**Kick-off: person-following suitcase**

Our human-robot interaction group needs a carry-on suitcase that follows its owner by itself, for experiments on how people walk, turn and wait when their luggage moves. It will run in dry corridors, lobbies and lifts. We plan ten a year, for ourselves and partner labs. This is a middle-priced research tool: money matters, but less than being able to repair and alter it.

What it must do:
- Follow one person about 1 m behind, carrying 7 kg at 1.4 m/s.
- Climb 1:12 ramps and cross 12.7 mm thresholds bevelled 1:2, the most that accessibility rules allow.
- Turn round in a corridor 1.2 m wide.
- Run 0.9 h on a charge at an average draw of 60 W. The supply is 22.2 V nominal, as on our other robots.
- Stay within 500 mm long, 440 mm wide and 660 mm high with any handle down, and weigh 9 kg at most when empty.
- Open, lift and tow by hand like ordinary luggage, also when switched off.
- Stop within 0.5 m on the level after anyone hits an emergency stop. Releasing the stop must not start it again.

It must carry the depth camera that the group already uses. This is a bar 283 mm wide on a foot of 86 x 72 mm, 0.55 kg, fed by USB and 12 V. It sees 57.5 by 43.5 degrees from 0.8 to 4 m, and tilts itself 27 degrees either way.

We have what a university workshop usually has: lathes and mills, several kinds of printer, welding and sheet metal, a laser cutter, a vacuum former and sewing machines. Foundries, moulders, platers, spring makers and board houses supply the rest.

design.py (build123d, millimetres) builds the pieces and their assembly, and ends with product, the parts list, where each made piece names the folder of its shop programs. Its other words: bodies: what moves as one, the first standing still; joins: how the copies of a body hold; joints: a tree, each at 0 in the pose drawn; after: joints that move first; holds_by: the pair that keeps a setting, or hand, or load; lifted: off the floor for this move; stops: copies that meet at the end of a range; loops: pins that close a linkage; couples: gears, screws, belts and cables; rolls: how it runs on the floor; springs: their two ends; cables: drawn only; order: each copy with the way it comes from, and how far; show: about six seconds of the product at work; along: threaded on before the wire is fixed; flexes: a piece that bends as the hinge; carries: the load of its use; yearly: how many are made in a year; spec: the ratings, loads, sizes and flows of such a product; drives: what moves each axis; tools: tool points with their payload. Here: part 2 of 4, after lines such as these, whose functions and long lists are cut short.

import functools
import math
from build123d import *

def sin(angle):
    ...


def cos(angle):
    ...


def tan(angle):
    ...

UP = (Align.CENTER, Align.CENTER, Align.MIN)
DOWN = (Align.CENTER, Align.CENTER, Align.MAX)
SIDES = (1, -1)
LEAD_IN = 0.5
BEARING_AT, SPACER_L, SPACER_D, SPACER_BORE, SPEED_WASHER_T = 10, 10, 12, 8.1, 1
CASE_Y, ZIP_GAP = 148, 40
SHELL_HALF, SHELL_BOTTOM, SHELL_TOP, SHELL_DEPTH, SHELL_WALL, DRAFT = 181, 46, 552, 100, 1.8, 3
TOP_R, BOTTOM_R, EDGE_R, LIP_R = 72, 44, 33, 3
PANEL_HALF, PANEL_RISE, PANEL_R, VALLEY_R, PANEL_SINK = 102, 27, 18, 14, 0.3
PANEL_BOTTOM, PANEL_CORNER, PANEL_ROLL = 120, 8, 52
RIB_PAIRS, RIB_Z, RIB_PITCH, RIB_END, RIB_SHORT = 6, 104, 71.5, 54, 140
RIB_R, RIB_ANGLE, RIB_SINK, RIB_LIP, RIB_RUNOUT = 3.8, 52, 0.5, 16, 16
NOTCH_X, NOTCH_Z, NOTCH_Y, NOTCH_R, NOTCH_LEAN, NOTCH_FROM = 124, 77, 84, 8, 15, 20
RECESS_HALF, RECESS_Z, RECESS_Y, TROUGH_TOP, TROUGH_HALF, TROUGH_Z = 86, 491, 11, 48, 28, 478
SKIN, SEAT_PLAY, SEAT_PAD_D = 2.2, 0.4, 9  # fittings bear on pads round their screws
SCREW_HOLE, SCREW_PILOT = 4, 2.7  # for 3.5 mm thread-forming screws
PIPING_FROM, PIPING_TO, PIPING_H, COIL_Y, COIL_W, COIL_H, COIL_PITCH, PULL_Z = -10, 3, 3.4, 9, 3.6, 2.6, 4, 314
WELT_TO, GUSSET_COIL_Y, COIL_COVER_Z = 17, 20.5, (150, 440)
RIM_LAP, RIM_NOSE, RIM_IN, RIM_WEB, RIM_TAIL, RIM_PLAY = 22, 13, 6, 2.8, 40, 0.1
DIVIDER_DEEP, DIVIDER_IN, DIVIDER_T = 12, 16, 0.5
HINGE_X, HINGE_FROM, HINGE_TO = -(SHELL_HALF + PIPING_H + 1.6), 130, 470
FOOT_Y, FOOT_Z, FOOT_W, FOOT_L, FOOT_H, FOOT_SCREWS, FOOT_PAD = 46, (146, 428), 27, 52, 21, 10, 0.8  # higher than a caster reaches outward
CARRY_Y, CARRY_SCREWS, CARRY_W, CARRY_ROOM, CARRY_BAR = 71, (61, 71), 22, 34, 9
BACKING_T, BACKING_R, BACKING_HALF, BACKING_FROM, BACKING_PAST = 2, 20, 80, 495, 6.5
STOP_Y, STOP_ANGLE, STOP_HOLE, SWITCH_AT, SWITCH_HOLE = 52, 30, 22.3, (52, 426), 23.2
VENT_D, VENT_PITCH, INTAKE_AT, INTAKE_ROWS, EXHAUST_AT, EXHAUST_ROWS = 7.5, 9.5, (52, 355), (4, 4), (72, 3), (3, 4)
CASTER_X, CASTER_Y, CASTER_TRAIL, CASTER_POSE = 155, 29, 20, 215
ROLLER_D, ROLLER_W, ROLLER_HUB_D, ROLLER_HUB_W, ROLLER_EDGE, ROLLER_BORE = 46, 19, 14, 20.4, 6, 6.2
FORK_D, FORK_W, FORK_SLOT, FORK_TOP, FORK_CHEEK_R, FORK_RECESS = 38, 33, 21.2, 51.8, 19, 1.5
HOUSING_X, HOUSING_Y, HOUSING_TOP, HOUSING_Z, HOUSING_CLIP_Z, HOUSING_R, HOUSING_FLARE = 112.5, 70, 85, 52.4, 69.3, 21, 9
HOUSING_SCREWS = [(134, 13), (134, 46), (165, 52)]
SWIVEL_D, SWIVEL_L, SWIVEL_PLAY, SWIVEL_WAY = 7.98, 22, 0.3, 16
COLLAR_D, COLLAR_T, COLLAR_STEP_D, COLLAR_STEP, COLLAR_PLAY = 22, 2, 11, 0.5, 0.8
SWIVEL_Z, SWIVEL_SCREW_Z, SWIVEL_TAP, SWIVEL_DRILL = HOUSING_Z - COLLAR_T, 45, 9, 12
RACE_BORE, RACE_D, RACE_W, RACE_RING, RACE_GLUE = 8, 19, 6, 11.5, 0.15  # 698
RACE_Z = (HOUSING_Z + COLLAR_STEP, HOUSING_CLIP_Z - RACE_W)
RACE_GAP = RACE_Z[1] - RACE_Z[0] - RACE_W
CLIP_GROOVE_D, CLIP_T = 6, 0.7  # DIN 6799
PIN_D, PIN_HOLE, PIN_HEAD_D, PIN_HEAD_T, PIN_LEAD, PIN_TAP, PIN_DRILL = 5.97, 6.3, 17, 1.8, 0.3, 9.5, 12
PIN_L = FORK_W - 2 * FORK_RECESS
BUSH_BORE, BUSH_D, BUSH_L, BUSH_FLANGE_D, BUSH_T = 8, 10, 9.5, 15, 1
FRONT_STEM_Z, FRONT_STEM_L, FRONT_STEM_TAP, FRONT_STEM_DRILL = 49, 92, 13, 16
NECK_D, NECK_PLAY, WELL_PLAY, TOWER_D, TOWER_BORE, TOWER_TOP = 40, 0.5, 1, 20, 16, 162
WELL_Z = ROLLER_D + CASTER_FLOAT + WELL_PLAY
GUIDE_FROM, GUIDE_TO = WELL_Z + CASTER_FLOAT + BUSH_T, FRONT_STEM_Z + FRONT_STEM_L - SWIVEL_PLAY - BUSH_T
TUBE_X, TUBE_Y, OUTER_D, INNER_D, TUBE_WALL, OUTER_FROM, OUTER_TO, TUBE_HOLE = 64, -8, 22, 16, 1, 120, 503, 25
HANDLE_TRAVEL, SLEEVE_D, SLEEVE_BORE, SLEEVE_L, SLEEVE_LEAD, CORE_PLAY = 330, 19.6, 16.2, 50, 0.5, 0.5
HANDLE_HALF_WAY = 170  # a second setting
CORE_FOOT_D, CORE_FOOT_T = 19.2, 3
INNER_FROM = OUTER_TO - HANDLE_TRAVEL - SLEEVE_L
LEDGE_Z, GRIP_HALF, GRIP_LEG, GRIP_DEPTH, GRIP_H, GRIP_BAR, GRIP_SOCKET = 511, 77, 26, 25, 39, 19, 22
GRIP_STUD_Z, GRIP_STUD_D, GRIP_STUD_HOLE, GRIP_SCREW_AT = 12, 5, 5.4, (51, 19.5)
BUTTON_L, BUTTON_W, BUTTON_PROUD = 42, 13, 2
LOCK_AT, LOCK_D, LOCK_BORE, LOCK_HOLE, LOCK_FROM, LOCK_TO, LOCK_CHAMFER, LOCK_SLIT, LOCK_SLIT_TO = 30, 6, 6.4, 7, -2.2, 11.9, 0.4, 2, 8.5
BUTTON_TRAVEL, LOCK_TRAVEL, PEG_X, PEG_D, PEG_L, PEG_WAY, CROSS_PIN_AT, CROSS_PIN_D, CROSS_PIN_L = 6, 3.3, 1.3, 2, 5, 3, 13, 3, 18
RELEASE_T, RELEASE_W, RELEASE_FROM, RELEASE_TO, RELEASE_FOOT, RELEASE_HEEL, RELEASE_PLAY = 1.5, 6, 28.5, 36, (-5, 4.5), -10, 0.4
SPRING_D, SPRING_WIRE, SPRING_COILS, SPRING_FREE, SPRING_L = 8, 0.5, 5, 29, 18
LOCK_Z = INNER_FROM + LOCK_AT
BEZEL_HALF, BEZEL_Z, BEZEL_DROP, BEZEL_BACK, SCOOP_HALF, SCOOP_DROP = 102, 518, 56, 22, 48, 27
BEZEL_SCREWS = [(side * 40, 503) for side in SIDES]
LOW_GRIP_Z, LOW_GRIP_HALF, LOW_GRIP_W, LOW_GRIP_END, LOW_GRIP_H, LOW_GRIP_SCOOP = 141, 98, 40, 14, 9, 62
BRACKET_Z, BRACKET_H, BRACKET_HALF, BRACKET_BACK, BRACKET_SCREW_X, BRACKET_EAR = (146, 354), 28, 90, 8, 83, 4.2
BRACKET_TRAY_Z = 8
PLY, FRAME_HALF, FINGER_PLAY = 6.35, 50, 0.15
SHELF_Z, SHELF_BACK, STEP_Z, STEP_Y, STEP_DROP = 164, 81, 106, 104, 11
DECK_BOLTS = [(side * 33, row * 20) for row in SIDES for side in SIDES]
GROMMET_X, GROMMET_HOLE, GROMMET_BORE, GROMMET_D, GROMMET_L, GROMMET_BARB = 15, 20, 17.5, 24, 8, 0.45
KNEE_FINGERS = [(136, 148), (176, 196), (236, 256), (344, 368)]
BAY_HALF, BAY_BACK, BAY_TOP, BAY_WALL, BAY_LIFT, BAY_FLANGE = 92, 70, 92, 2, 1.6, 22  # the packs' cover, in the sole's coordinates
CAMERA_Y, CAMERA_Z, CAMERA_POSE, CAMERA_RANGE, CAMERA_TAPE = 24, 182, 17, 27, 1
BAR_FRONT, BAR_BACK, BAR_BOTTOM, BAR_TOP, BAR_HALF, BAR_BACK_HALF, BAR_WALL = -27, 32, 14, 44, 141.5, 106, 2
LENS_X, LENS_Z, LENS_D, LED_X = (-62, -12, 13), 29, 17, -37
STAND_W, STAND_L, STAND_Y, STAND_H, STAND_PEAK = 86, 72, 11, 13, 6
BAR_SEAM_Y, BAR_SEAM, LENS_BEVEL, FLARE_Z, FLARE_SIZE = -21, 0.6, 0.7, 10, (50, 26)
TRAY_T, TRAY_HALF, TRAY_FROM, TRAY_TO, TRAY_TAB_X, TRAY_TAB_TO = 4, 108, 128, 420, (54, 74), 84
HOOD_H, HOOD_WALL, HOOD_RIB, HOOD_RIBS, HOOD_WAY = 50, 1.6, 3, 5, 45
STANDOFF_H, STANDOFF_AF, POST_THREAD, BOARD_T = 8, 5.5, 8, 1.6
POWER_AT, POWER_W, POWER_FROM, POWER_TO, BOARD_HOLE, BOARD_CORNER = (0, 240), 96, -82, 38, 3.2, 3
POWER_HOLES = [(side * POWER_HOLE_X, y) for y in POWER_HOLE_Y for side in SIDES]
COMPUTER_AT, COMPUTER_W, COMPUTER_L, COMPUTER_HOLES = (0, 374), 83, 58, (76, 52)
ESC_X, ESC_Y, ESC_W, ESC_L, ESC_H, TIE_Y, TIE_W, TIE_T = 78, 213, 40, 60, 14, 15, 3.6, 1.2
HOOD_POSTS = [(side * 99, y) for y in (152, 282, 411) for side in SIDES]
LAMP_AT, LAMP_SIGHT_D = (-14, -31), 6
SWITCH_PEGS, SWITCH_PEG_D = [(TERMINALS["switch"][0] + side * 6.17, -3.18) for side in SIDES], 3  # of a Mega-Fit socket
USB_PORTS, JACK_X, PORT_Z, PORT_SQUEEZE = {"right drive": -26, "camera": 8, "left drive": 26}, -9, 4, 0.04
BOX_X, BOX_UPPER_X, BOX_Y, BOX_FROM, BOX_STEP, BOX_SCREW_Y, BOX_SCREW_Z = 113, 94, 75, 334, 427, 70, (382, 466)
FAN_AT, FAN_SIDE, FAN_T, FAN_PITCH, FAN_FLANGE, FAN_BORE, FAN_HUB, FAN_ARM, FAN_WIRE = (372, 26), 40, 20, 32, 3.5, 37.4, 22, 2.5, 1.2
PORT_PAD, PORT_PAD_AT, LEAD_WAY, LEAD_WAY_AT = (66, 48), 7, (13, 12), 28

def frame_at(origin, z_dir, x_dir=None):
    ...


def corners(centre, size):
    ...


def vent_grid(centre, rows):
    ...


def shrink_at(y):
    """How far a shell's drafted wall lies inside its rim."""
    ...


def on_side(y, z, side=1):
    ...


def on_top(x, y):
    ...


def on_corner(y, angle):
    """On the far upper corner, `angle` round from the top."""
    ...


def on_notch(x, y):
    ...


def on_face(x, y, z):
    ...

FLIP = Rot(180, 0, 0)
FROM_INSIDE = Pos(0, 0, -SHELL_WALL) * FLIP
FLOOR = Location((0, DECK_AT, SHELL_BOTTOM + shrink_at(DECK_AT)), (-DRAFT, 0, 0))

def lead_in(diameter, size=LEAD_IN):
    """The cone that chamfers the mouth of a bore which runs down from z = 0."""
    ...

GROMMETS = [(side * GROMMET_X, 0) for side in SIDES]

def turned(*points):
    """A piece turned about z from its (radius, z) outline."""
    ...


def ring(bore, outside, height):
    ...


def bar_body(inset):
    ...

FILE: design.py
def make_camera_shell():
    outside, seam_floor, room = bar_body(0), bar_body(BAR_SEAM), bar_body(BAR_WALL)
    with BuildPart() as shell:
        add(outside)
        with Locations((0, BAR_SEAM_Y, 0)):  # seam of the front cover
            Box(2 * BAR_HALF, BAR_SEAM, BAR_TOP, align=UP, mode=Mode.SUBTRACT)
        add(seam_floor)
        with BuildSketch(Plane.XY.offset(FLARE_Z)):  # the neck blends into the bar
            RectangleRounded(17, 11, 3)
        with BuildSketch(Plane.XY.offset(BAR_BOTTOM)):
            RectangleRounded(*FLARE_SIZE, 9)
        loft()
        with BuildSketch(Plane.YZ):  # neck
            Polygon((-4.5, 0), (4.5, 0), (7, BAR_BOTTOM + 1), (-7, BAR_BOTTOM + 1), align=None)
            Circle(5)
        extrude(amount=9, both=True)
        Cylinder(2, 28, rotation=(0, 90, 0))
        add(room, mode=Mode.SUBTRACT)
        with BuildSketch(Plane.XZ.offset(-BAR_FRONT)):
            with Locations(*[(x, LENS_Z) for x in LENS_X]):
                Circle(LENS_D / 2)
            with Locations((LED_X, LENS_Z)):
                Circle(1.5)
        extrude(amount=-BAR_WALL, mode=Mode.SUBTRACT)
        with Locations(*[on_face(x, BAR_FRONT, LENS_Z) for x in LENS_X]):
            add(lead_in(LENS_D, LENS_BEVEL), mode=Mode.SUBTRACT)
        with BuildSketch(Plane.XY.offset(BAR_BOTTOM)):  # microphone grilles
            with Locations(*[(side * 75, BAR_FRONT + 13) for side in SIDES]):
                with GridLocations(0, 3.2, 1, 5):
                    Rectangle(98, 1.4)
        extrude(amount=BAR_WALL, mode=Mode.SUBTRACT)
        with BuildSketch(Plane.YZ):  # vents in both ends
            with Locations((6, (BAR_BOTTOM + BAR_TOP) / 2)):
                with GridLocations(0, 4, 1, 5):
                    Rectangle(34, 1.6)
        extrude(amount=BAR_HALF, both=True, mode=Mode.SUBTRACT)
    return shell.part


def make_camera_stand():
    floor = SHELF_Z + CAMERA_TAPE - CAMERA_Z
    with BuildPart() as stand:
        with BuildSketch(Plane.XY.offset(floor)):
            with Locations((0, STAND_Y)):
                RectangleRounded(STAND_W - 4, STAND_L - 4, 14)
        extrude(amount=STAND_H, taper=-8)
        with BuildSketch(Plane.XY.offset(floor + STAND_H)):
            with Locations((0, 6)):
                RectangleRounded(STAND_W - 6, 54, 14)
        with BuildSketch(Plane.XY.offset(STAND_PEAK)):
            RectangleRounded(34, 20, 6)
        loft()
        with Locations((0, STAND_Y, floor + 2)):  # room for the tilt drive
            Box(STAND_W - 22, STAND_L - 22, STAND_H - 4, align=UP, mode=Mode.SUBTRACT)
        with BuildSketch(Plane.YZ):
            Polygon((-5.5, -7), (5.5, -7), (15, 8), (-15, 8), align=None)
        extrude(amount=9.2, both=True, mode=Mode.SUBTRACT)
        Cylinder(2.05, 28.4, rotation=(0, 90, 0), mode=Mode.SUBTRACT)
    return stand.part


def make_camera_tilt_motor():
    # Flat DC motor and its worm gearbox under the neck
    with BuildPart() as motor:
        with Locations((0, 0, SHELF_Z + CAMERA_TAPE - CAMERA_Z + 2)):
            with Locations((0, 6, 0)):
                Box(26, 34, 9, align=UP)
            with Locations((13, 14, 4.4)):
                Cylinder(4.4, 18, rotation=(0, 90, 0), align=UP)
        Cylinder(5.2, 30, rotation=(0, 90, 0), mode=Mode.SUBTRACT)
    return motor.part


def make_camera_lens():
    return turned((0, 0), (LENS_D / 2, 0), (LENS_D / 2, 1.2), (0, 1.2))


def make_camera_chassis():
    # Metal bar with the projector, two imagers and four microphones
    with BuildPart() as chassis:
        with Locations((0, BAR_FRONT + 20, BAR_BOTTOM + BAR_WALL)):
            Box(200, 1.5, BAR_TOP - BAR_BOTTOM - 2 * BAR_WALL, align=UP)
            with Locations(*[(x, -4, 0) for x in (-96, 36, 76, 96)]):
                Cylinder(4, 5, align=UP)
        with Locations(*[on_face(x, BAR_FRONT + 20, LENS_Z) for x in LENS_X]):
            Box(18, 18, 7, align=UP)
            Cylinder(6, 20 - BAR_WALL, align=UP)
    return chassis.part


def make_camera_boards():
    # Three boards on four posts
    with BuildPart() as stack:
        with Locations(*[(0, 0, 8 * k) for k in range(3)]):
            Box(170, 32, 1.2, align=UP)
            with Locations((-40, 0, 1.2), (35, 0, 1.2)):
                Box(16, 16, 2, align=UP)
        with Locations(*corners((0, 0), (160, 24))):
            Cylinder(2, BAR_TOP - BAR_BOTTOM - 2 * BAR_WALL, align=UP)
    return stack.part


def make_camera_fan():
    with BuildPart() as fan:
        Box(8, 25, BAR_TOP - BAR_BOTTOM - 2 * BAR_WALL, align=UP)
        with Locations(Location((0, 0, (BAR_TOP - BAR_BOTTOM) / 2 - BAR_WALL), (0, 90, 0))):
            Cylinder(11, 8, mode=Mode.SUBTRACT)
            Cylinder(5, 7)
            with PolarLocations(8, 5):
                Box(8, 1, 6, rotation=(35, 0, 0))
    return fan.part


# ---------------------------------------------------------------- case

def rim_outline(y=SHELL_DEPTH, grow=0):
    inset = shrink_at(y) - grow
    with BuildSketch(Plane.XZ.offset(-y)) as outline:
        with Locations((0, (SHELL_TOP + SHELL_BOTTOM) / 2)):
            Rectangle(2 * (SHELL_HALF - inset), SHELL_TOP - SHELL_BOTTOM - 2 * inset)
        fillet(outline.vertices().group_by(Axis.Y)[-1], TOP_R - inset)
        fillet(outline.vertices().group_by(Axis.Y)[0], BOTTOM_R - inset)
    return outline.sketch


@functools.cache
def tub(grow, past=0):
    rim = rim_outline(SHELL_DEPTH + past, grow)
    with BuildPart() as body:
        extrude(rim, amount=SHELL_DEPTH + past + grow, dir=(0, -1, 0), taper=DRAFT)
        fillet(body.faces().sort_by(Axis.Y)[0].edges(), EDGE_R + grow)
    return body.part


def step_angle(rise):
    return math.degrees(math.acos(1 - rise / (PANEL_R + VALLEY_R)))


def panel_section(half, grow):
    angle, back = step_angle(PANEL_RISE + PANEL_SINK), PANEL_ROLL - PANEL_RISE - 2
    with BuildSketch() as section:
        with BuildLine():
            flat = Line((0, -PANEL_RISE - grow), (half, -PANEL_RISE - grow))
            crest = JernArc(flat @ 1, flat % 1, PANEL_R + grow, angle)
            valley = JernArc(crest @ 1, crest % 1, VALLEY_R - grow, -angle)
            Polyline(valley @ 1, ((valley @ 1).X, back), (0, back), flat @ 0)
        make_face()
    return section.sketch


@functools.cache
def raised_panel(grow):
    """The bulge that houses the handle tubes and rolls over into the top."""
    roll_y, corner_x = PANEL_ROLL - PANEL_RISE, PANEL_HALF - PANEL_CORNER
    low, high = PANEL_BOTTOM + PANEL_CORNER, SHELL_TOP - shrink_at(roll_y) - PANEL_ROLL - 1
    side, edge = panel_section(PANEL_HALF, grow), panel_section(PANEL_CORNER, grow)
    with BuildPart() as panel:
        extrude(Pos(0, 0, low) * side, amount=high - low, dir=(0, 0, 1))
        revolve(Pos(0, 0, high) * side, Axis((0, roll_y, high), (-1, 0, 0)), 90)
        revolve(Pos(corner_x, 0, low) * edge, Axis((corner_x, 0, low), (0, 1, 0)), 90)
        extrude(Pos(0, 0, low) * Rot(0, 90, 0) * edge, amount=corner_x, dir=(1, 0, 0))
        mirror(about=Plane.YZ)
    return panel.part


def pocket(points, depth, grow, lean=0):
    with BuildSketch(Plane.XZ.offset(-depth - grow)) as floor:
        Polygon(*points, align=None)
        fillet(floor.vertices(), NOTCH_R)
        if grow:
            offset(amount=grow * (1 / cos(DRAFT) - tan(DRAFT)))
    with BuildPart() as room:
        extrude(floor.sketch, amount=depth + 2 * PANEL_RISE, dir=(0, -1, 0), taper=-DRAFT)
        if lean:
            split(bisect_by=Plane((0, depth, 0), z_dir=(0, cos(lean), sin(lean))).offset(grow), keep=Keep.BOTTOM)
        fillet(room.faces().sort_by(Axis.Y)[-1].edges(), LIP_R + grow)
    return room.part


@functools.cache
def smooth_body(inset, front, past=0):
    """A shell's body before its ribs, with the recesses for casters and handle."""
    toe = NOTCH_X - (NOTCH_Z - NOTCH_FROM) * tan(NOTCH_LEAN)
    notch = pocket([(toe, NOTCH_FROM), (2 * NOTCH_X, NOTCH_FROM), (2 * NOTCH_X, NOTCH_Z), (NOTCH_X, NOTCH_Z)], NOTCH_Y, inset, NOTCH_LEAN)
    half = [(RECESS_HALF, SHELL_TOP + 40), (RECESS_HALF, RECESS_Z), (TROUGH_TOP, RECESS_Z), (TROUGH_HALF, TROUGH_Z)]
    recesses = [notch, notch.mirror(Plane.YZ)] + ([pocket(half + [(-x, z) for x, z in half[::-1]], RECESS_Y, inset)] if front else [])
    solids = [tub(-inset, past)] + ([raised_panel(-inset)] if front else [])
    with BuildPart() as body:
        add(solids)
        for recess in recesses:
            add(recess, mode=Mode.SUBTRACT)
            fillet(body.edges(Select.NEW), LIP_R - inset)
    return body.part


@functools.cache
def rib_pair(inset, over_panel, start=0):
    """Two grooves with a bead between them, run across the face and round both edges, at z = 0."""
    radius = EDGE_R + RIB_SINK
    shoulder = SHELL_HALF - shrink_at(0) - radius * tan(45 - DRAFT / 2)
    with BuildLine() as path:
        reached = (0, 0)
        if start:
            reached = JernArc((start - RIB_RUNOUT * sin(45), RIB_RUNOUT * (cos(45) - 1)), (1, 1), RIB_RUNOUT, -45) @ 1
        elif over_panel:
            flat = Line((0, -PANEL_RISE), (PANEL_HALF, -PANEL_RISE))
            crest = JernArc(flat @ 1, flat % 1, PANEL_R, step_angle(PANEL_RISE))
            reached = JernArc(crest @ 1, crest % 1, VALLEY_R, -step_angle(PANEL_RISE)) @ 1
        face = Line(reached, (shoulder, 0))
        edge = JernArc(face @ 1, face % 1, radius, 90 - DRAFT)
        side = Line(edge @ 1, edge @ 1 + (edge % 1) * (RIB_END - EDGE_R))
        JernArc(side @ 1, side % 1, RIB_RUNOUT, -45)
    way, bead = path.wire(), RIB_R - inset
    with BuildPart() as cutter:
        with BuildSketch(Plane(way @ 0, x_dir=(0, 0, -1), z_dir=way % 0)):
            with BuildLine():
                crest = JernArc((-bead * sin(RIB_ANGLE), RIB_SINK + RIB_R - bead * cos(RIB_ANGLE)), (cos(RIB_ANGLE), -sin(RIB_ANGLE)), bead, 2 * RIB_ANGLE)
                groove = JernArc(crest @ 1, crest % 1, RIB_R + inset, -2 * RIB_ANGLE)
                lip = JernArc(groove @ 1, groove % 1, bead, RIB_ANGLE - RIB_LIP)
                land = Line(lip @ 1, lip @ 1 + (lip % 1) * 5)
                wall = Line(land @ 1, ((land @ 1).X, -2))
                mirror([groove, lip, land, wall], Plane.YZ)
                Line(wall @ 1, (-(wall @ 1).X, -2))
            make_face()
        sweep(path=way)
        mirror(about=Plane.YZ)
    return cutter.part


def ribbed_body(inset, front, past=0):
    body = smooth_body(inset, front, past)
    ribs = [Pos(0, 0, RIB_Z + k * RIB_PITCH) * rib_pair(inset, front, RIB_SHORT if front and k == 0 else 0) for k in range(RIB_PAIRS)]
    return body.cut(*ribs)


FEET = [on_side(FOOT_Y, z) for z in FOOT_Z]
FOOT_HOLES = [Pos(side * FOOT_SCREWS, 0, 0) for side in SIDES]
CARRY = on_top(0, CARRY_Y)
CARRY_HOLES = [Pos(side * x, 0, 0) for side in SIDES for x in CARRY_SCREWS]
BEZEL_HOLES = [on_face(x, RECESS_Y, z) for x, z in BEZEL_SCREWS]
LOW_GRIP = on_face(0, -PANEL_RISE, LOW_GRIP_Z)
LOW_GRIP_HOLES = [Pos(side * BRACKET_SCREW_X, 0, 0) for side in SIDES]
STOP_SPOT = on_corner(STOP_Y, STOP_ANGLE)
SWITCH_SPOT = on_side(*SWITCH_AT, -1)
BOX_HOLES = [on_side(BOX_SCREW_Y, z, -1) for z in BOX_SCREW_Z]


def housing_holes(side):
    return [on_notch(side * x, y) for x, y in HOUSING_SCREWS]


def shell_holes(front):
    """Each drilled hole of a shell: its place on the outside and its diameter."""
    screws = [foot * hole for foot in FEET for hole in FOOT_HOLES] if front else [on_side(FOOT_Y, z, -1) * hole for z in FOOT_Z for hole in FOOT_HOLES]
    holes = [(place, SCREW_HOLE) for place in screws + housing_holes(1) + housing_holes(-1)]
    if front:
        holes += [(place, SCREW_HOLE) for place in [CARRY * hole for hole in CARRY_HOLES] + BEZEL_HOLES + BOX_HOLES + [LOW_GRIP * hole for hole in LOW_GRIP_HOLES]]
        holes += [(Pos(side * TUBE_X, TUBE_Y, RECESS_Z - (RECESS_Y - TUBE_Y) * tan(DRAFT)), TUBE_HOLE) for side in SIDES]
        holes += [(on_notch(side * CASTER_X, CASTER_Y), TOWER_D + 1) for side in SIDES]
        holes += [(FLOOR * Pos(x, y) * FLIP, 5.5) for x, y in DECK_BOLTS] + [(FLOOR * Pos(x, y) * FLIP, GROMMET_HOLE) for x, y in GROMMETS]
        holes += [(STOP_SPOT, STOP_HOLE), (SWITCH_SPOT, SWITCH_HOLE)]
        holes += [(on_side(y, z, -1), VENT_D) for y, z in vent_grid(INTAKE_AT, INTAKE_ROWS)]
        holes += [(FLOOR * Pos(side * x, y) * FLIP, VENT_D) for side in SIDES for x, y in vent_grid(EXHAUST_AT, EXHAUST_ROWS)]
    return holes


def shell(front):
    outside, room = ribbed_body(0, front), ribbed_body(SHELL_WALL, front, 1)
    drills = [place * Cylinder(diameter / 2, 4 * SHELL_WALL) for place, diameter in shell_holes(front)]
    with BuildPart() as piece:
        add(outside.cut(room).cut(*drills), clean=False)
    return piece.part


def make_front_shell():
    return shell(True)


def make_lid_shell():
    return shell(False)


def round_the_rim(points, radius=0):
    """A section (out from the rim, along y from the rim) swept all round a shell's rim."""
    way = rim_outline().face().outer_wire()
    with BuildPart() as strip:
        with BuildSketch(Plane((SHELL_HALF, SHELL_DEPTH, (SHELL_TOP + SHELL_BOTTOM) / 2))) as section:
            Polygon(*points, align=None)
            if radius:
                fillet(section.vertices().group_by(Axis.X)[-1], radius)
        sweep(path=way)
    return strip.part


def make_piping():
    """U-section edge trim that the zip is sewn to."""
    lean, wall = tan(DRAFT), SHELL_WALL + 0.1
    return round_the_rim([(PIPING_H, PIPING_FROM), (PIPING_H, PIPING_TO), (-wall - 1, PIPING_TO), (-wall - 1, -5), (-wall - 5 * lean, -5), (-wall, 0),
                          (0.1, 0), (0.1 + PIPING_FROM * lean, PIPING_FROM)], 2.6)


def coil_turns(side, phase):
    """Places round the rim, but for the hinge: x points toward the other shell, z out of the case."""
    way = rim_outline().face().outer_wire()
    count, places = round(way.length / COIL_PITCH), []
    for k in range(count):
        point, out = way @ ((k + phase) / count), (way % ((k + phase) / count)).cross(Vector(0, 1, 0))
        out *= math.copysign(1, out.dot(point - way.bounding_box().center()))
        if point.X > 0 or not HINGE_FROM < point.Z < HINGE_TO:
            places.append(frame_at((side * point.X, point.Y, point.Z), (side * out.X, 0, out.Z), (0, 1, 0)))
    return places


def zip_half(reach, front):
    """Tape and coil. The front one has a welt, and the coil of the shut gusset, which a strip covers along the near side."""
    welt = [(1, WELT_TO), (2.4, WELT_TO - 0.5), (2.4, PIPING_TO + 2), (1, PIPING_TO + 1)] if front else []
    tape = round_the_rim([(0, PIPING_TO), (0, reach), (COIL_H - 1, reach), (COIL_H - 1, reach - COIL_W), (1, reach - COIL_W), *welt, (1, PIPING_TO)])
    turns, (low, high) = coil_turns(1, 0.25) if front else coil_turns(-1, 0.75), COIL_COVER_Z
    with BuildPart() as half:
        add(tape)
        with Locations(*[turn * Pos(reach - COIL_W / 2 + 1, 0, COIL_H) for turn in turns]):
            Box(COIL_W + 2, COIL_PITCH / 2, 1.2, align=DOWN)
        if front:
            with Locations(*[turn * Pos(GUSSET_COIL_Y, 0, 0.8) for turn in turns if not low - COIL_PITCH < turn.position.Z < high + COIL_PITCH]):
                Box(COIL_W, COIL_PITCH / 2, 1.2, align=UP)
            with BuildSketch(Plane.XY.offset(low)):
                with Locations((SHELL_HALF + 1.5, SHELL_DEPTH + GUSSET_COIL_Y)):
                    RectangleRounded(2, COIL_W + 2, 0.9)
            extrude(amount=high - low)
    return half.part


def make_front_zip():
    return zip_half(ZIP_GAP / 2 + COIL_Y + 0.1, True)


def make_lid_zip():
    return zip_half(ZIP_GAP / 2 - COIL_Y + 0.1, False)


def rim_corner(radius):
    """About the middle of a corner of the front shell's rim, z toward the lid."""
    # A frame in four corners bridges the cloth: it is bonded into the front shell, its shoulder props the lid's piping and its nose enters the lid.
    # So the rear casters' 70 N reach the front shell as 58 N of shear on the lower noses and 14 N on the upper shoulders
    lip, near, far = SHELL_WALL + 1.1 + RIM_PLAY, PIPING_TO + RIM_PLAY, ZIP_GAP - PIPING_TO
    lap = [(SHELL_WALL - v * tan(DRAFT), v) for v in (-RIM_LAP, -5.5)]
    shoulder = [(lip, -5.5), (lip, near), (0.8, near), (0.8, far), (lip, far)]
    nose = [(lip + 0.6, far + 8), (RIM_IN - 1, far + RIM_NOSE), (RIM_IN, far + RIM_NOSE)]
    channel = [(RIM_IN, far - RIM_WEB), (0.8 + RIM_WEB, far - 2 * RIM_WEB), (0.8 + RIM_WEB, near + 2 * RIM_WEB), (RIM_IN, near + RIM_WEB), (RIM_IN, -RIM_LAP)]
    with BuildPart() as corner:
        with BuildSketch(Plane.XZ):
            Polygon(*[(radius - inward, v) for inward, v in lap + shoulder + nose + channel], align=None)
        revolve(axis=Axis.Z, revolution_arc=90)
        for way in (Axis.X, Axis.Y):
            extrude(corner.faces().filter_by(way).sort_by(way)[0], amount=RIM_TAIL)
    return corner.part


def make_upper_rim_corner():
    return rim_corner(TOP_R)


def make_lower_rim_corner():
    return rim_corner(BOTTOM_R)


def make_zip_pull():
    """Slider and ring; x points up, z out of the case."""
    with BuildPart() as pull:
        with BuildSketch():
            RectangleRounded(15, 11, 3)
        extrude(amount=2.5)
        with BuildSketch(Plane.XY.offset(2.5)):
            RectangleRounded(12, 3.5, 1.5)
        extrude(amount=3.5)
        with BuildSketch(Plane(origin=(0, 0, 5), z_dir=(0, sin(35), cos(35)), x_dir=(1, 0, 0))):
            with Locations((-27, 0)):
                Circle(9.5)
            Polygon((-24, -9), (-4, -3), (-4, 3), (-24, 9), align=None)
            Polygon((-27, -6.6), (-11, -2.4), (-11, 2.4), (-27, 6.6), align=None, mode=Mode.SUBTRACT)
        extrude(amount=2)
    return pull.part


def make_lid_hinge():
    with BuildPart() as strip:
        with BuildSketch():
            RectangleRounded(HINGE_TO - HINGE_FROM, ZIP_GAP - 2 * PIPING_FROM - 6, 4)
        extrude(amount=1)
    return strip.part


def make_divider():
    # Cloth over the lid's half, behind the noses of the rim corners
    outline = Plane.XZ.offset(-SHELL_DEPTH).to_local_coords(rim_outline(grow=-DIVIDER_IN))
    with BuildPart() as cloth:
        extrude(outline, amount=DIVIDER_T, dir=(0, 0, 1))
    return cloth.part


def make_divider_zip():
    wall, face, coil = -SHELL_WALL - 0.6, -DIVIDER_DEEP - DIVIDER_T, (1 - DIVIDER_IN, 6 - DIVIDER_IN)
    tapes = round_the_rim([(wall - DIVIDER_T, -5), (wall, -5), (wall - 0.4, face - DIVIDER_T), (-DIVIDER_IN - 4, face - DIVIDER_T), (-DIVIDER_IN - 4, face),
                           (coil[0], face), (coil[0], face + 1.5), (coil[1], face + 1.5), (coil[1], face), (wall - 0.4 - DIVIDER_T, face)])
    with BuildPart() as divider_zip:
        add(tapes)
        with Locations(frame_at((0, SHELL_DEPTH + face + 1, SHELL_TOP + sum(coil) / 2), (0, 1, 0), (1, 0, 0))):
            Box(12, 8, 3, align=UP)
            with Locations((12, 0, 2)):
                Box(22, 6, 1.5, align=UP)
    return divider_zip.part


def make_side_foot():
    with BuildPart() as foot:
        with BuildSketch(Plane.XY.offset(FOOT_PAD)):
            RectangleRounded(FOOT_L - 3, FOOT_W - 3, 7)
        extrude(amount=FOOT_H - FOOT_PAD, taper=6)
        fillet(foot.edges().group_by(Axis.Z)[-1], 2.5)
        with BuildSketch(Plane.XY.offset(FOOT_PAD)):
            RectangleRounded(FOOT_L, FOOT_W, 8.5)
        extrude(amount=1.3)
        with BuildSketch():
            SlotCenterToCenter(2 * FOOT_SCREWS, SEAT_PAD_D)
        extrude(amount=FOOT_PAD)
        with Locations(*FOOT_HOLES):
            Cylinder(SCREW_PILOT / 2, FOOT_H - 2, align=UP, mode=Mode.SUBTRACT)
    return foot.part


def make_carry_handle():
    # On top of the case, with 34 x 104 for the fingers
    inner, outer, top = CARRY_SCREWS[0] - 7, CARRY_SCREWS[1] + 7, CARRY_ROOM + CARRY_BAR
    leg = [(inner - 2, CARRY_ROOM), (inner, 0), (outer, 0), (outer, 12), (inner + 5, top)]
    with BuildPart() as handle:
        with BuildSketch(Plane.XZ) as arch:
            Polygon(*leg, *[(-x, z) for x, z in leg[::-1]], align=None)
            fillet(arch.vertices().filter_by_position(Axis.Y, 1, top), 7)
        extrude(amount=CARRY_W / 2, both=True)
        fillet(handle.edges().filter_by(Plane.XZ).filter_by_position(Axis.Z, 1, top), 3)
        with Locations(*CARRY_HOLES):
            Cylinder(SCREW_PILOT / 2, 12.2, align=UP, mode=Mode.SUBTRACT)
    return handle.part


BACKING = frame_at((0, RECESS_Y + SHELL_WALL, 0), (0, 1, 0), (-1, 0, 0))
BACKING_ANGLE = 90 - DRAFT
BACKING_CORNER = SHELL_TOP - shrink_at(RECESS_Y + SHELL_WALL) - SHELL_WALL / cos(DRAFT)
BACKING_SETBACK = (BACKING_R + BACKING_T) * tan(BACKING_ANGLE / 2)
BACKING_BEND = BACKING_CORNER - BACKING_SETBACK
BACKING_REACH = ((CARRY * FROM_INSIDE).position - Vector(0, RECESS_Y + SHELL_WALL, BACKING_CORNER)).length - BACKING_SETBACK


def backing_leg(start, end, holes):
    """A flat leg whose two corners at `end` are round."""
    with BuildSketch() as leg:
        with Locations((0, (start + end) / 2)):
            Rectangle(2 * BACKING_HALF, abs(end - start))
        fillet(leg.vertices().filter_by_position(Axis.Y, end - 1, end + 1), 5)
        with Locations(*holes):
            Circle(SCREW_HOLE / 2, mode=Mode.SUBTRACT)
    return leg.sketch


def backing_legs():
    holes = [(hole.position.X, BACKING_REACH) for hole in CARRY_HOLES]
    return backing_leg(BACKING_BEND, BACKING_FROM, BEZEL_SCREWS), backing_leg(0, BACKING_REACH + BACKING_PAST, holes)


def make_handle_backing():
    # Leads the carry handle's load to the bezel, past the thin top of the case
    upright, top = backing_legs()
    centre = Pos(0, BACKING_BEND, BACKING_R + BACKING_T)
    with BuildPart() as backing:
        extrude(upright, amount=BACKING_T)
        revolve(backing.faces().sort_by(Axis.Y)[-1], Axis(centre.position, (1, 0, 0)), BACKING_ANGLE)
        extrude(centre * Rot(BACKING_ANGLE, 0, 0) * Pos(0, 0, -BACKING_R - BACKING_T) * top, amount=BACKING_T)
    return backing.part


def make_low_grip():
    end = LOW_GRIP_HALF - LOW_GRIP_END
    with BuildPart() as grip:
        with BuildSketch():
            with BuildLine():
                top = ThreePointArc((-end, LOW_GRIP_END), (0, LOW_GRIP_W / 2), (end, LOW_GRIP_END))
                tip = TangentArc(top @ 1, (end, -LOW_GRIP_END), tangent=top % 1)
                mirror(top, Plane.XZ)
                mirror(tip, Plane.YZ)
            make_face()
        extrude(amount=LOW_GRIP_H)
        fillet(grip.edges().group_by(Axis.Z)[-1], 4)
        with BuildSketch(Plane.XY.offset(1.5)):
            RectangleRounded(2 * LOW_GRIP_SCOOP - 22, 22, 8)
        with BuildSketch(Plane.XY.offset(LOW_GRIP_H)):
            RectangleRounded(2 * LOW_GRIP_SCOOP, 26, 10)
        loft(mode=Mode.SUBTRACT)
        with Locations(*LOW_GRIP_HOLES):
            Cylinder(SCREW_PILOT / 2, LOW_GRIP_H - 1.5, align=UP, mode=Mode.SUBTRACT)
    return grip.part


def make_bezel():
    skin, case = raised_panel(SKIN), smooth_body(-SEAT_PLAY, True)
    back = TUBE_Y + GRIP_DEPTH / 2 + 2
    with BuildPart() as bezel:
        with BuildSketch(Plane.XZ.offset(-BEZEL_BACK)):
            with Locations((0, BEZEL_Z)):
                Ellipse(BEZEL_HALF, BEZEL_DROP)
                Rectangle(2 * BEZEL_HALF - 4, BEZEL_DROP, align=(Align.CENTER, Align.MIN))
        extrude(amount=BEZEL_BACK + 2 * PANEL_RISE)
        add(skin, mode=Mode.INTERSECT)
        add(case, mode=Mode.SUBTRACT)
        with BuildSketch(Plane.XZ.offset(-back)):  # bed for the grip, and room for the fingers
            with Locations((0, LEDGE_Z)):
                Rectangle(2 * GRIP_HALF + 3, 2 * GRIP_H, align=(Align.CENTER, Align.MIN))
        extrude(amount=3 * PANEL_RISE, mode=Mode.SUBTRACT)
        with BuildSketch(Plane.XZ.offset(-back + 7)):
            with Locations((0, LEDGE_Z)):
                Ellipse(SCOOP_HALF, SCOOP_DROP)
        extrude(amount=3 * PANEL_RISE, mode=Mode.SUBTRACT)
        with Locations(*[(side * TUBE_X, TUBE_Y, OUTER_TO) for side in SIDES]):
            Cylinder(OUTER_D / 2 + 0.2, 30, align=DOWN, mode=Mode.SUBTRACT)
            Cylinder(INNER_D / 2 + 0.3, 30, align=UP, mode=Mode.SUBTRACT)
        with Locations(*[(side * TUBE_X, TUBE_Y, LEDGE_Z) for side in SIDES]):
            add(lead_in(INNER_D + 0.6), mode=Mode.SUBTRACT)
        with Locations(*BEZEL_HOLES):
            Cylinder(SEAT_PAD_D / 2, 2 * SEAT_PLAY, align=UP)
            Cylinder(SCREW_PILOT / 2, 9.8, align=UP, mode=Mode.SUBTRACT)
    return bezel.part


GRIP_SCREWS = [frame_at((side * GRIP_SCREW_AT[0], 4, GRIP_SCREW_AT[1]), (0, 1, 0)) for side in SIDES]


def grip_half(side):
    """The front (-1) or the back (1); a stud in each socket enters a hole of the tube."""
    with BuildPart() as grip:
        with BuildSketch(Plane.XZ) as arch:
            Rectangle(2 * GRIP_HALF, GRIP_H, align=(Align.CENTER, Align.MIN))
            fillet(arch.vertices().group_by(Axis.Y)[-1], 17)
            RectangleRounded(2 * (GRIP_HALF - GRIP_LEG), 2 * (GRIP_H - GRIP_BAR), 14, mode=Mode.SUBTRACT)
        extrude(amount=GRIP_DEPTH / 2, both=True)
        fillet(grip.edges().filter_by(Plane.XZ).filter_by_position(Axis.Z, 1, GRIP_H), 5)
        floor = RELEASE_FROM - BUTTON_TRAVEL
        with BuildSketch(Plane.XY.offset(floor)):
            SlotOverall(BUTTON_L + 2 * RELEASE_PLAY, BUTTON_W + 2 * RELEASE_PLAY)
        extrude(amount=GRIP_H, mode=Mode.SUBTRACT)
        with BuildSketch(Plane.XZ) as way:  # for the release bar, whose travel ends on its floor
            with Locations((0, floor)):
                Rectangle(2 * TUBE_X + RELEASE_W + 1.4, RELEASE_TO - floor + 1, align=(Align.CENTER, Align.MIN))
            fillet(way.vertices().group_by(Axis.Y)[-1], RELEASE_W)
            with Locations(*[(way_x * TUBE_X, floor) for way_x in SIDES]):
                Rectangle(RELEASE_W + 1.4, 4)
        extrude(amount=RELEASE_T / 2 + RELEASE_PLAY, both=True, mode=Mode.SUBTRACT)
        with Locations(*[(way_x * TUBE_X, 0) for way_x in SIDES]):
            Cylinder(INNER_D / 2 + 0.1, GRIP_SOCKET, align=UP, mode=Mode.SUBTRACT)
            with Locations(frame_at((0, side * (INNER_D / 2 - 1.6), GRIP_STUD_Z), (0, side, 0))):
                Cone(GRIP_STUD_D / 2 - 0.3, GRIP_STUD_D / 2, 0.3, align=UP)
                with Locations((0, 0, 0.3)):
                    Cylinder(GRIP_STUD_D / 2, 2, align=UP)
        split(bisect_by=Plane.XZ, keep=Keep.TOP if side < 0 else Keep.BOTTOM)
        with Locations(*GRIP_SCREWS):
            Cylinder(3.6, GRIP_DEPTH, align=UP, mode=Mode.SUBTRACT)
            Cylinder(SCREW_HOLE / 2, 4, align=DOWN, mode=Mode.SUBTRACT)
            Cylinder(SCREW_PILOT / 2, 13.6, align=DOWN, mode=Mode.SUBTRACT)
    return grip.part


def make_grip_front():
    return grip_half(-1)


def make_grip_back():
    return grip_half(1)


def make_handle_button():
    with BuildPart() as button:
        with BuildSketch(Plane.XY.offset(RELEASE_FROM + 1)):
            SlotOverall(BUTTON_L, BUTTON_W)
        extrude(amount=GRIP_H + BUTTON_PROUD - RELEASE_FROM - 1)
        fillet(button.edges().group_by(Axis.Z)[-1], 1.5)
        with Locations((0, 0, RELEASE_TO)):
            Box(2 * BUTTON_L, RELEASE_T + 0.4, GRIP_H, align=DOWN, mode=Mode.SUBTRACT)
    return button.part


def make_release_bar():
    """y is the height above the bezel's ledge."""
    lock, (inner, outer), half, tang = LOCK_Z - LEDGE_Z, RELEASE_FOOT, RELEASE_W / 2, SPRING_D / 2 - SPRING_WIRE - 0.8
    top, heel = lock + CROSS_PIN_AT + BUTTON_TRAVEL + 5, lock + RELEASE_HEEL
    leg = [(-half, RELEASE_FROM), (-half, top + 3), (inner, top), (inner, heel), (-tang, heel), (1 - tang, heel - 5), (tang - 1, heel - 5), (tang, heel), (outer, heel),
           (outer, top), (half, top + 3), (half, RELEASE_TO)]
    with BuildPart() as bar:
        with BuildSketch() as outline:
            Polygon((0, RELEASE_FROM), *[(TUBE_X + x, y) for x, y in leg], (0, RELEASE_TO), align=None)
            fillet(outline.vertices().group_by(Axis.Y)[-1].sort_by(Axis.X)[-1], RELEASE_W - 0.5)
            with Locations((TUBE_X + PEG_X - LOCK_TRAVEL / 2, lock + BUTTON_TRAVEL / 2)):
                SlotCenterToCenter(math.hypot(LOCK_TRAVEL, BUTTON_TRAVEL) + 1.4, PEG_D + 0.2, math.degrees(math.atan2(BUTTON_TRAVEL, -LOCK_TRAVEL)), mode=Mode.SUBTRACT)
            with Locations((TUBE_X, lock + CROSS_PIN_AT + BUTTON_TRAVEL / 2 + 0.5)):  # the cross pin guides the foot and stops its rise
                SlotCenterToCenter(BUTTON_TRAVEL + 0.7, CROSS_PIN_D + 0.3, 90, mode=Mode.SUBTRACT)
            mirror(about=Plane.YZ)
        extrude(amount=RELEASE_T)
    return bar.part


# The parts in a tube: z = 0 at the lock pin, which points along +x
OUTER_L = OUTER_TO - OUTER_FROM
INNER_L = LEDGE_Z + GRIP_SOCKET - INNER_FROM
LOCK_HOLES = [frame_at((0, 0, lift), (1, 0, 0)) for lift in (0, HANDLE_HALF_WAY, HANDLE_TRAVEL)]
PEG = frame_at((PEG_X, 0, 0), (0, 1, 0))
CROSS_PIN = frame_at((0, 0, CROSS_PIN_AT), (0, 1, 0))
STUDS = frame_at((0, 0, LEDGE_Z + GRIP_STUD_Z - LOCK_Z), (0, 1, 0))

def drilled_for_lock(blank, *more):
    with BuildPart() as piece:
        add(blank)
        with Locations(LOCK_HOLES[0]):
            Cylinder(LOCK_BORE / 2, OUTER_D, align=UP, mode=Mode.SUBTRACT)
        for place, diameter in ((PEG, PEG_WAY), (CROSS_PIN, CROSS_PIN_D), *more):
            with Locations(place):
                Cylinder(diameter / 2, OUTER_D, mode=Mode.SUBTRACT)
    return piece.part


def make_outer_tube():
    blank = Pos(0, 0, OUTER_FROM - LOCK_Z) * ring(OUTER_D - 2 * TUBE_WALL, OUTER_D, OUTER_L)
    with BuildPart() as tube:
        add(blank)
        with Locations(*LOCK_HOLES):
            Cylinder(LOCK_HOLE / 2, OUTER_D, align=UP, mode=Mode.SUBTRACT)
    return tube.part


def make_inner_tube():
    return drilled_for_lock(Pos(0, 0, -LOCK_AT) * ring(INNER_D - 2 * TUBE_WALL, INNER_D, INNER_L), (STUDS, GRIP_STUD_HOLE))


def make_slide_sleeve():
    r, bore, top = SLEEVE_D / 2, SLEEVE_BORE / 2, SLEEVE_L - LOCK_AT
    return drilled_for_lock(turned((bore, -LOCK_AT), (r - SLEEVE_LEAD, -LOCK_AT), (r, SLEEVE_LEAD - LOCK_AT), (r, top), (bore, top)))


def make_lock_core():
    """Its foot bears the sleeve when the handle is pulled to its stop; the cross pin only clocks the sleeve."""
    r, top, seat = INNER_D / 2 - TUBE_WALL - CORE_PLAY / 2, SLEEVE_L - LOCK_AT, RELEASE_HEEL - SPRING_L
    foot, sole = CORE_FOOT_D / 2, -LOCK_AT - CORE_FOOT_T
    blank = drilled_for_lock(turned((0, sole), (foot - LEAD_IN, sole), (foot, sole + LEAD_IN), (foot, -LOCK_AT), (r, -LOCK_AT), (r, top - 0.3), (r - 0.3, top), (0, top)))
    with BuildPart() as core:
        add(blank)
        with Locations(LOCK_HOLES[0]):
            Cylinder(LOCK_BORE / 2, INNER_D, mode=Mode.SUBTRACT)
        with Locations((0, 0, RELEASE_HEEL - BUTTON_TRAVEL - 1)):
            Box(1 - 2 * RELEASE_FOOT[0], RELEASE_T + 2 * RELEASE_PLAY, SLEEVE_L, align=UP, mode=Mode.SUBTRACT)
        with BuildSketch(Plane.XY.offset(seat)):  # the spring goes in from the side
            with Locations((0, SPRING_D / 2)):
                SlotCenterToCenter(SPRING_D, SPRING_D + 2 * RELEASE_PLAY, 90)
        extrude(amount=SPRING_L + 1, mode=Mode.SUBTRACT)
    return core.part


def make_lock_pin():
    """Along z, measured from the tube's axis; its slit straddles the release bar."""
    r = LOCK_D / 2
    blank = turned((0, LOCK_FROM), (r, LOCK_FROM), (r, LOCK_TO - LOCK_CHAMFER), (r - LOCK_CHAMFER, LOCK_TO), (0, LOCK_TO))
    with BuildPart() as pin:
        add(blank)
        with Locations((0, 0, LOCK_SLIT_TO)):
            Box(2 * LOCK_D, LOCK_SLIT, 2 * LOCK_TO, align=DOWN, mode=Mode.SUBTRACT)
        with Locations(frame_at((0, 0, PEG_X), (0, 1, 0))):
            Cylinder(PEG_D / 2, 2 * LOCK_D, mode=Mode.SUBTRACT)
    return pin.part


def make_lock_spring():
    return ring(SPRING_D - 2 * SPRING_WIRE, SPRING_D, SPRING_L)


BRACKET_FRONT = SHELL_WALL - PANEL_RISE
BRACKET_EAR_SCREWS = [frame_at((side * BRACKET_SCREW_X, BRACKET_FRONT + BRACKET_EAR, LOW_GRIP_Z - BRACKET_Z[0]), (0, 1, 0)) for side in SIDES]


def make_tube_bracket():
    # Steadies the tubes and carries the electronics tray
    depth = BRACKET_BACK - BRACKET_FRONT
    with BuildPart() as bracket:
        with BuildSketch():
            with Locations((0, BRACKET_FRONT + depth / 2)):
                RectangleRounded(2 * BRACKET_HALF, depth, 3)
            with Locations((0, BRACKET_FRONT + 3 + depth)):
                RectangleRounded(2 * FRAME_HALF + 0.8, 2 * depth, 3, mode=Mode.SUBTRACT)
            with Locations(*[(side * TUBE_X, TUBE_Y) for side in SIDES]):
                Circle(OUTER_D / 2 + 0.2, mode=Mode.SUBTRACT)
            with Locations(*[(side * (TUBE_X + LOCK_TO - 2), TUBE_Y) for side in SIDES]):  # room for the lock pins
                Rectangle(6, LOCK_D + 2, mode=Mode.SUBTRACT)
        extrude(amount=BRACKET_H / 2, both=True)
        with Locations(*[(side * TUBE_X, TUBE_Y, BRACKET_H / 2) for side in SIDES]):
            add(lead_in(OUTER_D + 0.4, 0.8), mode=Mode.SUBTRACT)
        with Locations(*BRACKET_EAR_SCREWS):
            Cylinder(4, depth, align=UP, mode=Mode.SUBTRACT)
            Cylinder(SCREW_HOLE / 2, depth, mode=Mode.SUBTRACT)
        with Locations(*[frame_at((side * BRACKET_SCREW_X, BRACKET_BACK, BRACKET_TRAY_Z), (0, 1, 0)) for side in SIDES]):
            Cylinder(SCREW_PILOT / 2, 11, align=DOWN, mode=Mode.SUBTRACT)
    return bracket.part


# ---------------------------------------------------------------- casters

@functools.cache
def caster_housing(front):
    """The one at +x of a shell."""
    skin, case = tub(SKIN), smooth_body(-SEAT_PLAY, False)
    with BuildPart() as housing:
        with BuildSketch(Plane.XY.offset(HOUSING_TOP)):
            with Locations((HOUSING_X, HOUSING_Y)):
                Rectangle(90, 100, align=(Align.MIN, Align.MAX))
        extrude(amount=-60, taper=-HOUSING_FLARE)
        fillet(housing.edges(), 11)
        add(skin, mode=Mode.INTERSECT)
        with Locations((CASTER_X, CASTER_Y, HOUSING_Z)):
            Cone(HOUSING_R, HOUSING_R + 2.4, HOUSING_TOP - HOUSING_Z - 2, align=UP)
            Cone(HOUSING_R + 18, HOUSING_R + 3, 9, align=DOWN, mode=Mode.SUBTRACT)
        add(case, mode=Mode.SUBTRACT)
        if front:
            with BuildSketch(Plane.XZ.offset(-CASTER_Y)) as well:  # room for the wheel to rise, whichever way it trails
                with Locations((CASTER_X, 0)):
                    Rectangle(CASTER_TRAIL + ROLLER_D / 2 + WELL_PLAY, WELL_Z, align=Align.MIN)
                fillet(well.vertices().group_by(Axis.Y)[-1].sort_by(Axis.X)[-1], ROLLER_D / 2 + WELL_PLAY)
            revolve(axis=Axis((CASTER_X, CASTER_Y, 0), (0, 0, 1)), mode=Mode.SUBTRACT)
            with Locations((CASTER_X, CASTER_Y, GUIDE_FROM)):  # the tower stands inside the case, and its rim keeps the luggage off the stem
                Cylinder(TOWER_D / 2, TOWER_TOP - GUIDE_FROM, align=UP)
                Cylinder(NECK_D / 2 + NECK_PLAY, GUIDE_FROM, align=DOWN, mode=Mode.SUBTRACT)
                Cylinder(BUSH_D / 2, TOWER_TOP, align=UP, mode=Mode.SUBTRACT)
                add(FLIP * lead_in(BUSH_D, BUSH_T), mode=Mode.SUBTRACT)
            with Locations((CASTER_X, CASTER_Y, GUIDE_TO)):
                Cylinder(TOWER_BORE / 2, TOWER_TOP, align=UP, mode=Mode.SUBTRACT)
                add(lead_in(BUSH_D, BUSH_T), mode=Mode.SUBTRACT)
            chamfer(housing.edges().group_by(Axis.Z)[-1], LEAD_IN)
        else:
            with Locations((CASTER_X, CASTER_Y)):  # bearing seats, with a gap for epoxy that takes up the scatter of the print; the stem aligns them while it cures
                Cylinder(SWIVEL_WAY / 2, HOUSING_TOP, align=UP, mode=Mode.SUBTRACT)
                for z, way in ((RACE_Z[0] + RACE_W, DOWN), (RACE_Z[1], UP)):
                    with Locations((0, 0, z)):
                        Cylinder(RACE_D / 2 + RACE_GLUE, 3 * RACE_W, align=way, mode=Mode.SUBTRACT)
                with Locations((0, 0, HOUSING_Z + COLLAR_PLAY)):  # the stem's collar turns clear in a recess, so that only the bearing carries the case
                    Cylinder(COLLAR_D / 2 + COLLAR_PLAY, COLLAR_T, align=DOWN, mode=Mode.SUBTRACT)
                    add(FLIP * lead_in(RACE_D + 2 * RACE_GLUE), mode=Mode.SUBTRACT)
            with BuildSketch(Plane.XY.offset(HOUSING_CLIP_Z)):  # way in for the clip
                with Locations((CASTER_X - 5, CASTER_Y)):
                    SlotCenterToCenter(10, 14)
            extrude(amount=2 * RACE_W, mode=Mode.SUBTRACT)
        with Locations(*housing_holes(1)):
            Cylinder(SEAT_PAD_D / 2, 2 * SEAT_PLAY, align=UP)
            Cylinder(SCREW_PILOT / 2, 12.5, align=UP, mode=Mode.SUBTRACT)
    return housing.part


def mirrored(piece):
    with BuildPart() as other:
        mirror(piece, Plane.YZ)
    return other.part


def make_front_right_housing():
    return caster_housing(True)


def make_front_left_housing():
    return mirrored(caster_housing(True))


def make_rear_left_housing():
    return caster_housing(False)


def make_rear_right_housing():
    return mirrored(caster_housing(False))


ROLLER = frame_at((CASTER_TRAIL, 0, ROLLER_D / 2), (0, 1, 0), (1, 0, 0))


def caster_fork(front):
    with BuildPart() as fork:
        with BuildSketch(Plane.XZ) as cheek:
            with Locations((CASTER_TRAIL, ROLLER_D / 2)):
                Circle(FORK_CHEEK_R)
            Polygon((CASTER_TRAIL - FORK_CHEEK_R * cos(38), ROLLER_D / 2 - FORK_CHEEK_R * sin(38)), (CASTER_TRAIL, ROLLER_D / 2), (12, 46), (-13, 46), (-13, 34.5), align=None)
        extrude(amount=FORK_W / 2, both=True)
        fillet(fork.edges().filter_by(Plane.XZ), 3.5)
        with BuildSketch(Plane.XZ) as crown:
            Polygon((0, FORK_TOP), (0, 26), (7, 26), (FORK_D / 2, 39), (FORK_D / 2, FORK_TOP), align=None)
            fillet(crown.vertices().sort_by_distance((FORK_D / 2, 39))[0], 12)
        revolve(axis=Axis.Z)
        if front:  # above the seam, the housing's neck belongs to the fork and rises with it
            with BuildSketch(Plane.XZ):
                Polygon((0, FORK_TOP), (FORK_D / 2 - 1, FORK_TOP), (FORK_D / 2 - 1, HOUSING_Z), (NECK_D / 2, HOUSING_Z), (NECK_D / 2, WELL_Z - LEAD_IN),
                        (NECK_D / 2 - LEAD_IN, WELL_Z), (0, WELL_Z), align=None)
            revolve(axis=Axis.Z)
        with Locations(ROLLER):
            Cylinder(ROLLER_D / 2 + 1.5, FORK_SLOT, mode=Mode.SUBTRACT)
            Cylinder(PIN_HOLE / 2, FORK_W, mode=Mode.SUBTRACT)
            with Locations(Pos(0, 0, PIN_L / 2), FLIP * Pos(0, 0, PIN_L / 2)):
                Cylinder(PIN_HEAD_D / 2 + 0.5, 4, align=UP, mode=Mode.SUBTRACT)
                add(lead_in(PIN_HOLE, PIN_LEAD), mode=Mode.SUBTRACT)
        with Locations((0, 0, SWIVEL_SCREW_Z)):
            Cylinder(5.5 / 2, 10, align=UP, mode=Mode.SUBTRACT)
            Cylinder(10.5 / 2, SWIVEL_SCREW_Z, align=DOWN, mode=Mode.SUBTRACT)
        if front:
            with Locations((0, 0, WELL_Z)):
                Cylinder(BUSH_BORE / 2, WELL_Z - FRONT_STEM_Z, align=DOWN, mode=Mode.SUBTRACT)
                add(lead_in(BUSH_BORE), mode=Mode.SUBTRACT)
        else:
            with Locations((0, 0, SWIVEL_Z)):
                Cylinder(COLLAR_D / 2 + 0.2, COLLAR_T, align=UP, mode=Mode.SUBTRACT)
    return fork.part


def make_caster_fork():
    return caster_fork(False)


def make_front_fork():
    return caster_fork(True)


def make_caster_wheel():
    with BuildPart() as wheel:
        Cylinder(ROLLER_D / 2, ROLLER_W)
        fillet(wheel.edges().filter_by(GeomType.CIRCLE), ROLLER_EDGE)
        Cylinder(ROLLER_HUB_D / 2, ROLLER_HUB_W)
        Cylinder(ROLLER_BORE / 2, ROLLER_HUB_W, mode=Mode.SUBTRACT)
    return wheel.part


GROOVE_FROM = HOUSING_CLIP_Z + SWIVEL_PLAY - SWIVEL_Z
GROOVE_W = CLIP_T + 0.05


def tapped_outline(d, core, threaded, drilled):
    """The (radius, depth) outline of a blind tapped hole, from its mouth to the drill's point."""
    return [(d / 2, 0), (d / 2, threaded), (core / 2, threaded), (core / 2, drilled), (0, drilled + core / 2 / tan(59))]


def make_caster_stem():
    # The collar is screwed down on the fork; the step on it carries the case
    r, collar, step, groove = SWIVEL_D / 2, COLLAR_D / 2, COLLAR_STEP_D / 2, CLIP_GROOVE_D / 2
    return turned(*tapped_outline(5, 4.2, SWIVEL_TAP, SWIVEL_DRILL)[::-1], (collar, 0), (collar, COLLAR_T), (step, COLLAR_T), (step, COLLAR_T + COLLAR_STEP),
                  (r, COLLAR_T + COLLAR_STEP), (r, GROOVE_FROM), (groove, GROOVE_FROM),
                  (groove, GROOVE_FROM + GROOVE_W), (r, GROOVE_FROM + GROOVE_W), (r, SWIVEL_L - LEAD_IN), (r - LEAD_IN, SWIVEL_L), (0, SWIVEL_L))


def make_front_stem():
    # Tapped M5 at both ends: for the fork, and for the washer that it hangs by
    r = SWIVEL_D / 2
    end = [*tapped_outline(5, 4.2, FRONT_STEM_TAP, FRONT_STEM_DRILL)[::-1], (r - LEAD_IN, 0), (r, LEAD_IN)]
    return turned(*end, *[(radius, FRONT_STEM_L - z) for radius, z in end[::-1]])


def make_stem_bush():
    """Its flange lies on z = 0."""
    r, bore, end = BUSH_D / 2, BUSH_BORE / 2, BUSH_T - BUSH_L
    return turned((bore, end), (r - 0.2, end), (r, end + 0.6), (r, 0), (BUSH_FLANGE_D / 2, 0), (BUSH_FLANGE_D / 2, BUSH_T), (bore + 0.5, BUSH_T), (bore, BUSH_T - 0.5))


def make_swivel_spacer():
    return ring(SPACER_BORE, COLLAR_STEP_D, RACE_GAP)


def make_caster_pin():
    """The head lies under z = 0; the far end is tapped M4."""
    r, head = PIN_D / 2, PIN_HEAD_D / 2
    return turned((0, -PIN_HEAD_T), (head - LEAD_IN, -PIN_HEAD_T), (head, LEAD_IN - PIN_HEAD_T), (head, 0), (r, 0), (r, PIN_L - PIN_LEAD), (r - PIN_LEAD, PIN_L),
                  *[(radius, PIN_L - deep) for radius, deep in tapped_outline(4, 3.3, PIN_TAP, PIN_DRILL)])


# ---------------------------------------------------------------- electrics

STANDOFFS = [(POWER_AT[0] + x, POWER_AT[1] + y) for x, y in POWER_HOLES] + corners(COMPUTER_AT, COMPUTER_HOLES)
TRAY_SCREWS = [(side * BRACKET_SCREW_X, z + BRACKET_TRAY_Z) for z in BRACKET_Z for side in SIDES]
TIES = [(side * ESC_X, ESC_Y + row * TIE_Y) for side in SIDES for row in SIDES]


def make_tray():
    with BuildPart() as tray:
        with BuildSketch():
            with Locations((0, (TRAY_FROM + TRAY_TO) / 2)):
                RectangleRounded(2 * TRAY_HALF, TRAY_TO - TRAY_FROM, 8)
            with Locations(*[(side * sum(TRAY_TAB_X) / 2, TRAY_FROM) for side in SIDES]):  # front stops for the packs
                RectangleRounded(TRAY_TAB_X[1] - TRAY_TAB_X[0], 2 * (TRAY_FROM - TRAY_TAB_TO), 4)
            with Locations(*STANDOFFS, *HOOD_POSTS):
                Circle(1.7, mode=Mode.SUBTRACT)
            with Locations(*TRAY_SCREWS):
                Circle(SCREW_HOLE / 2, mode=Mode.SUBTRACT)
            with Locations(*TIES):
                with GridLocations(ESC_W + 4, 0, 2, 1):
                    Rectangle(4, TIE_W + 1.4, mode=Mode.SUBTRACT)
            for start, end in KNEE_FINGERS:
                with Locations(*[(side * (FRAME_HALF - PLY / 2), (start + end) / 2) for side in SIDES]):
                    Rectangle(PLY + FINGER_PLAY, end - start + FINGER_PLAY, mode=Mode.SUBTRACT)
        extrude(amount=TRAY_T)
    return tray.part


def make_hood():
    """A closed duct: the fan blows in at the computer, and the air leaves with the cables at the lower end."""
    middle, length = (TRAY_FROM + TRAY_TO) / 2, TRAY_TO - TRAY_FROM
    with BuildPart() as hood:
        with BuildSketch():
            with Locations((0, middle)):
                RectangleRounded(2 * TRAY_HALF, length, 8)
        extrude(amount=HOOD_H + HOOD_WALL)
        fillet(hood.edges().group_by(Axis.Z)[-1], 4)
        offset(amount=-HOOD_WALL, openings=hood.faces().sort_by(Axis.Z)[0])
        with Locations((0, middle, HOOD_H)):
            with GridLocations(0, length / (HOOD_RIBS + 1), 1, HOOD_RIBS):
                Box(2 * HOOD_POSTS[0][0] - 2 * STANDOFF_AF, HOOD_WALL, HOOD_RIB, align=DOWN)
        with Locations(*[(x, y, HOOD_H) for x, y in HOOD_POSTS]):
            Cylinder(1.7, HOOD_WALL, align=UP, mode=Mode.SUBTRACT)
        with Locations(Pos(*POWER_AT, HOOD_H) * Pos(*LAMP_AT)):  # sight hole over the power lamp
            Cylinder(LAMP_SIGHT_D / 2, HOOD_WALL, align=UP, mode=Mode.SUBTRACT)
        with Locations((0, TRAY_FROM, 0)):
            Box(2 * (BAY_HALF - BAY_WALL), 8, HOOD_WAY, align=UP, mode=Mode.SUBTRACT)
        with Locations((TRAY_HALF, FAN_AT[0] + PORT_PAD_AT, 0)):
            Box(8, PORT_PAD[0] - 8, HOOD_WAY, align=UP, mode=Mode.SUBTRACT)
    return hood.part


def make_power_board():
    with BuildPart() as board:
        with BuildSketch():
            with Locations((0, (POWER_FROM + POWER_TO) / 2)):
                RectangleRounded(POWER_W, POWER_TO - POWER_FROM, BOARD_CORNER)
            with Locations(*POWER_HOLES):
                Circle(BOARD_HOLE / 2, mode=Mode.SUBTRACT)
            with Locations(*SWITCH_PEGS):
                Circle(SWITCH_PEG_D / 2, mode=Mode.SUBTRACT)
        extrude(amount=BOARD_T)
    return board.part


def port(x):
    """A mouth of the computer, z pointing out of it."""
    return frame_at((x, -COMPUTER_L / 2, BOARD_T + PORT_Z), (0, -1, 0), (1, 0, 0))
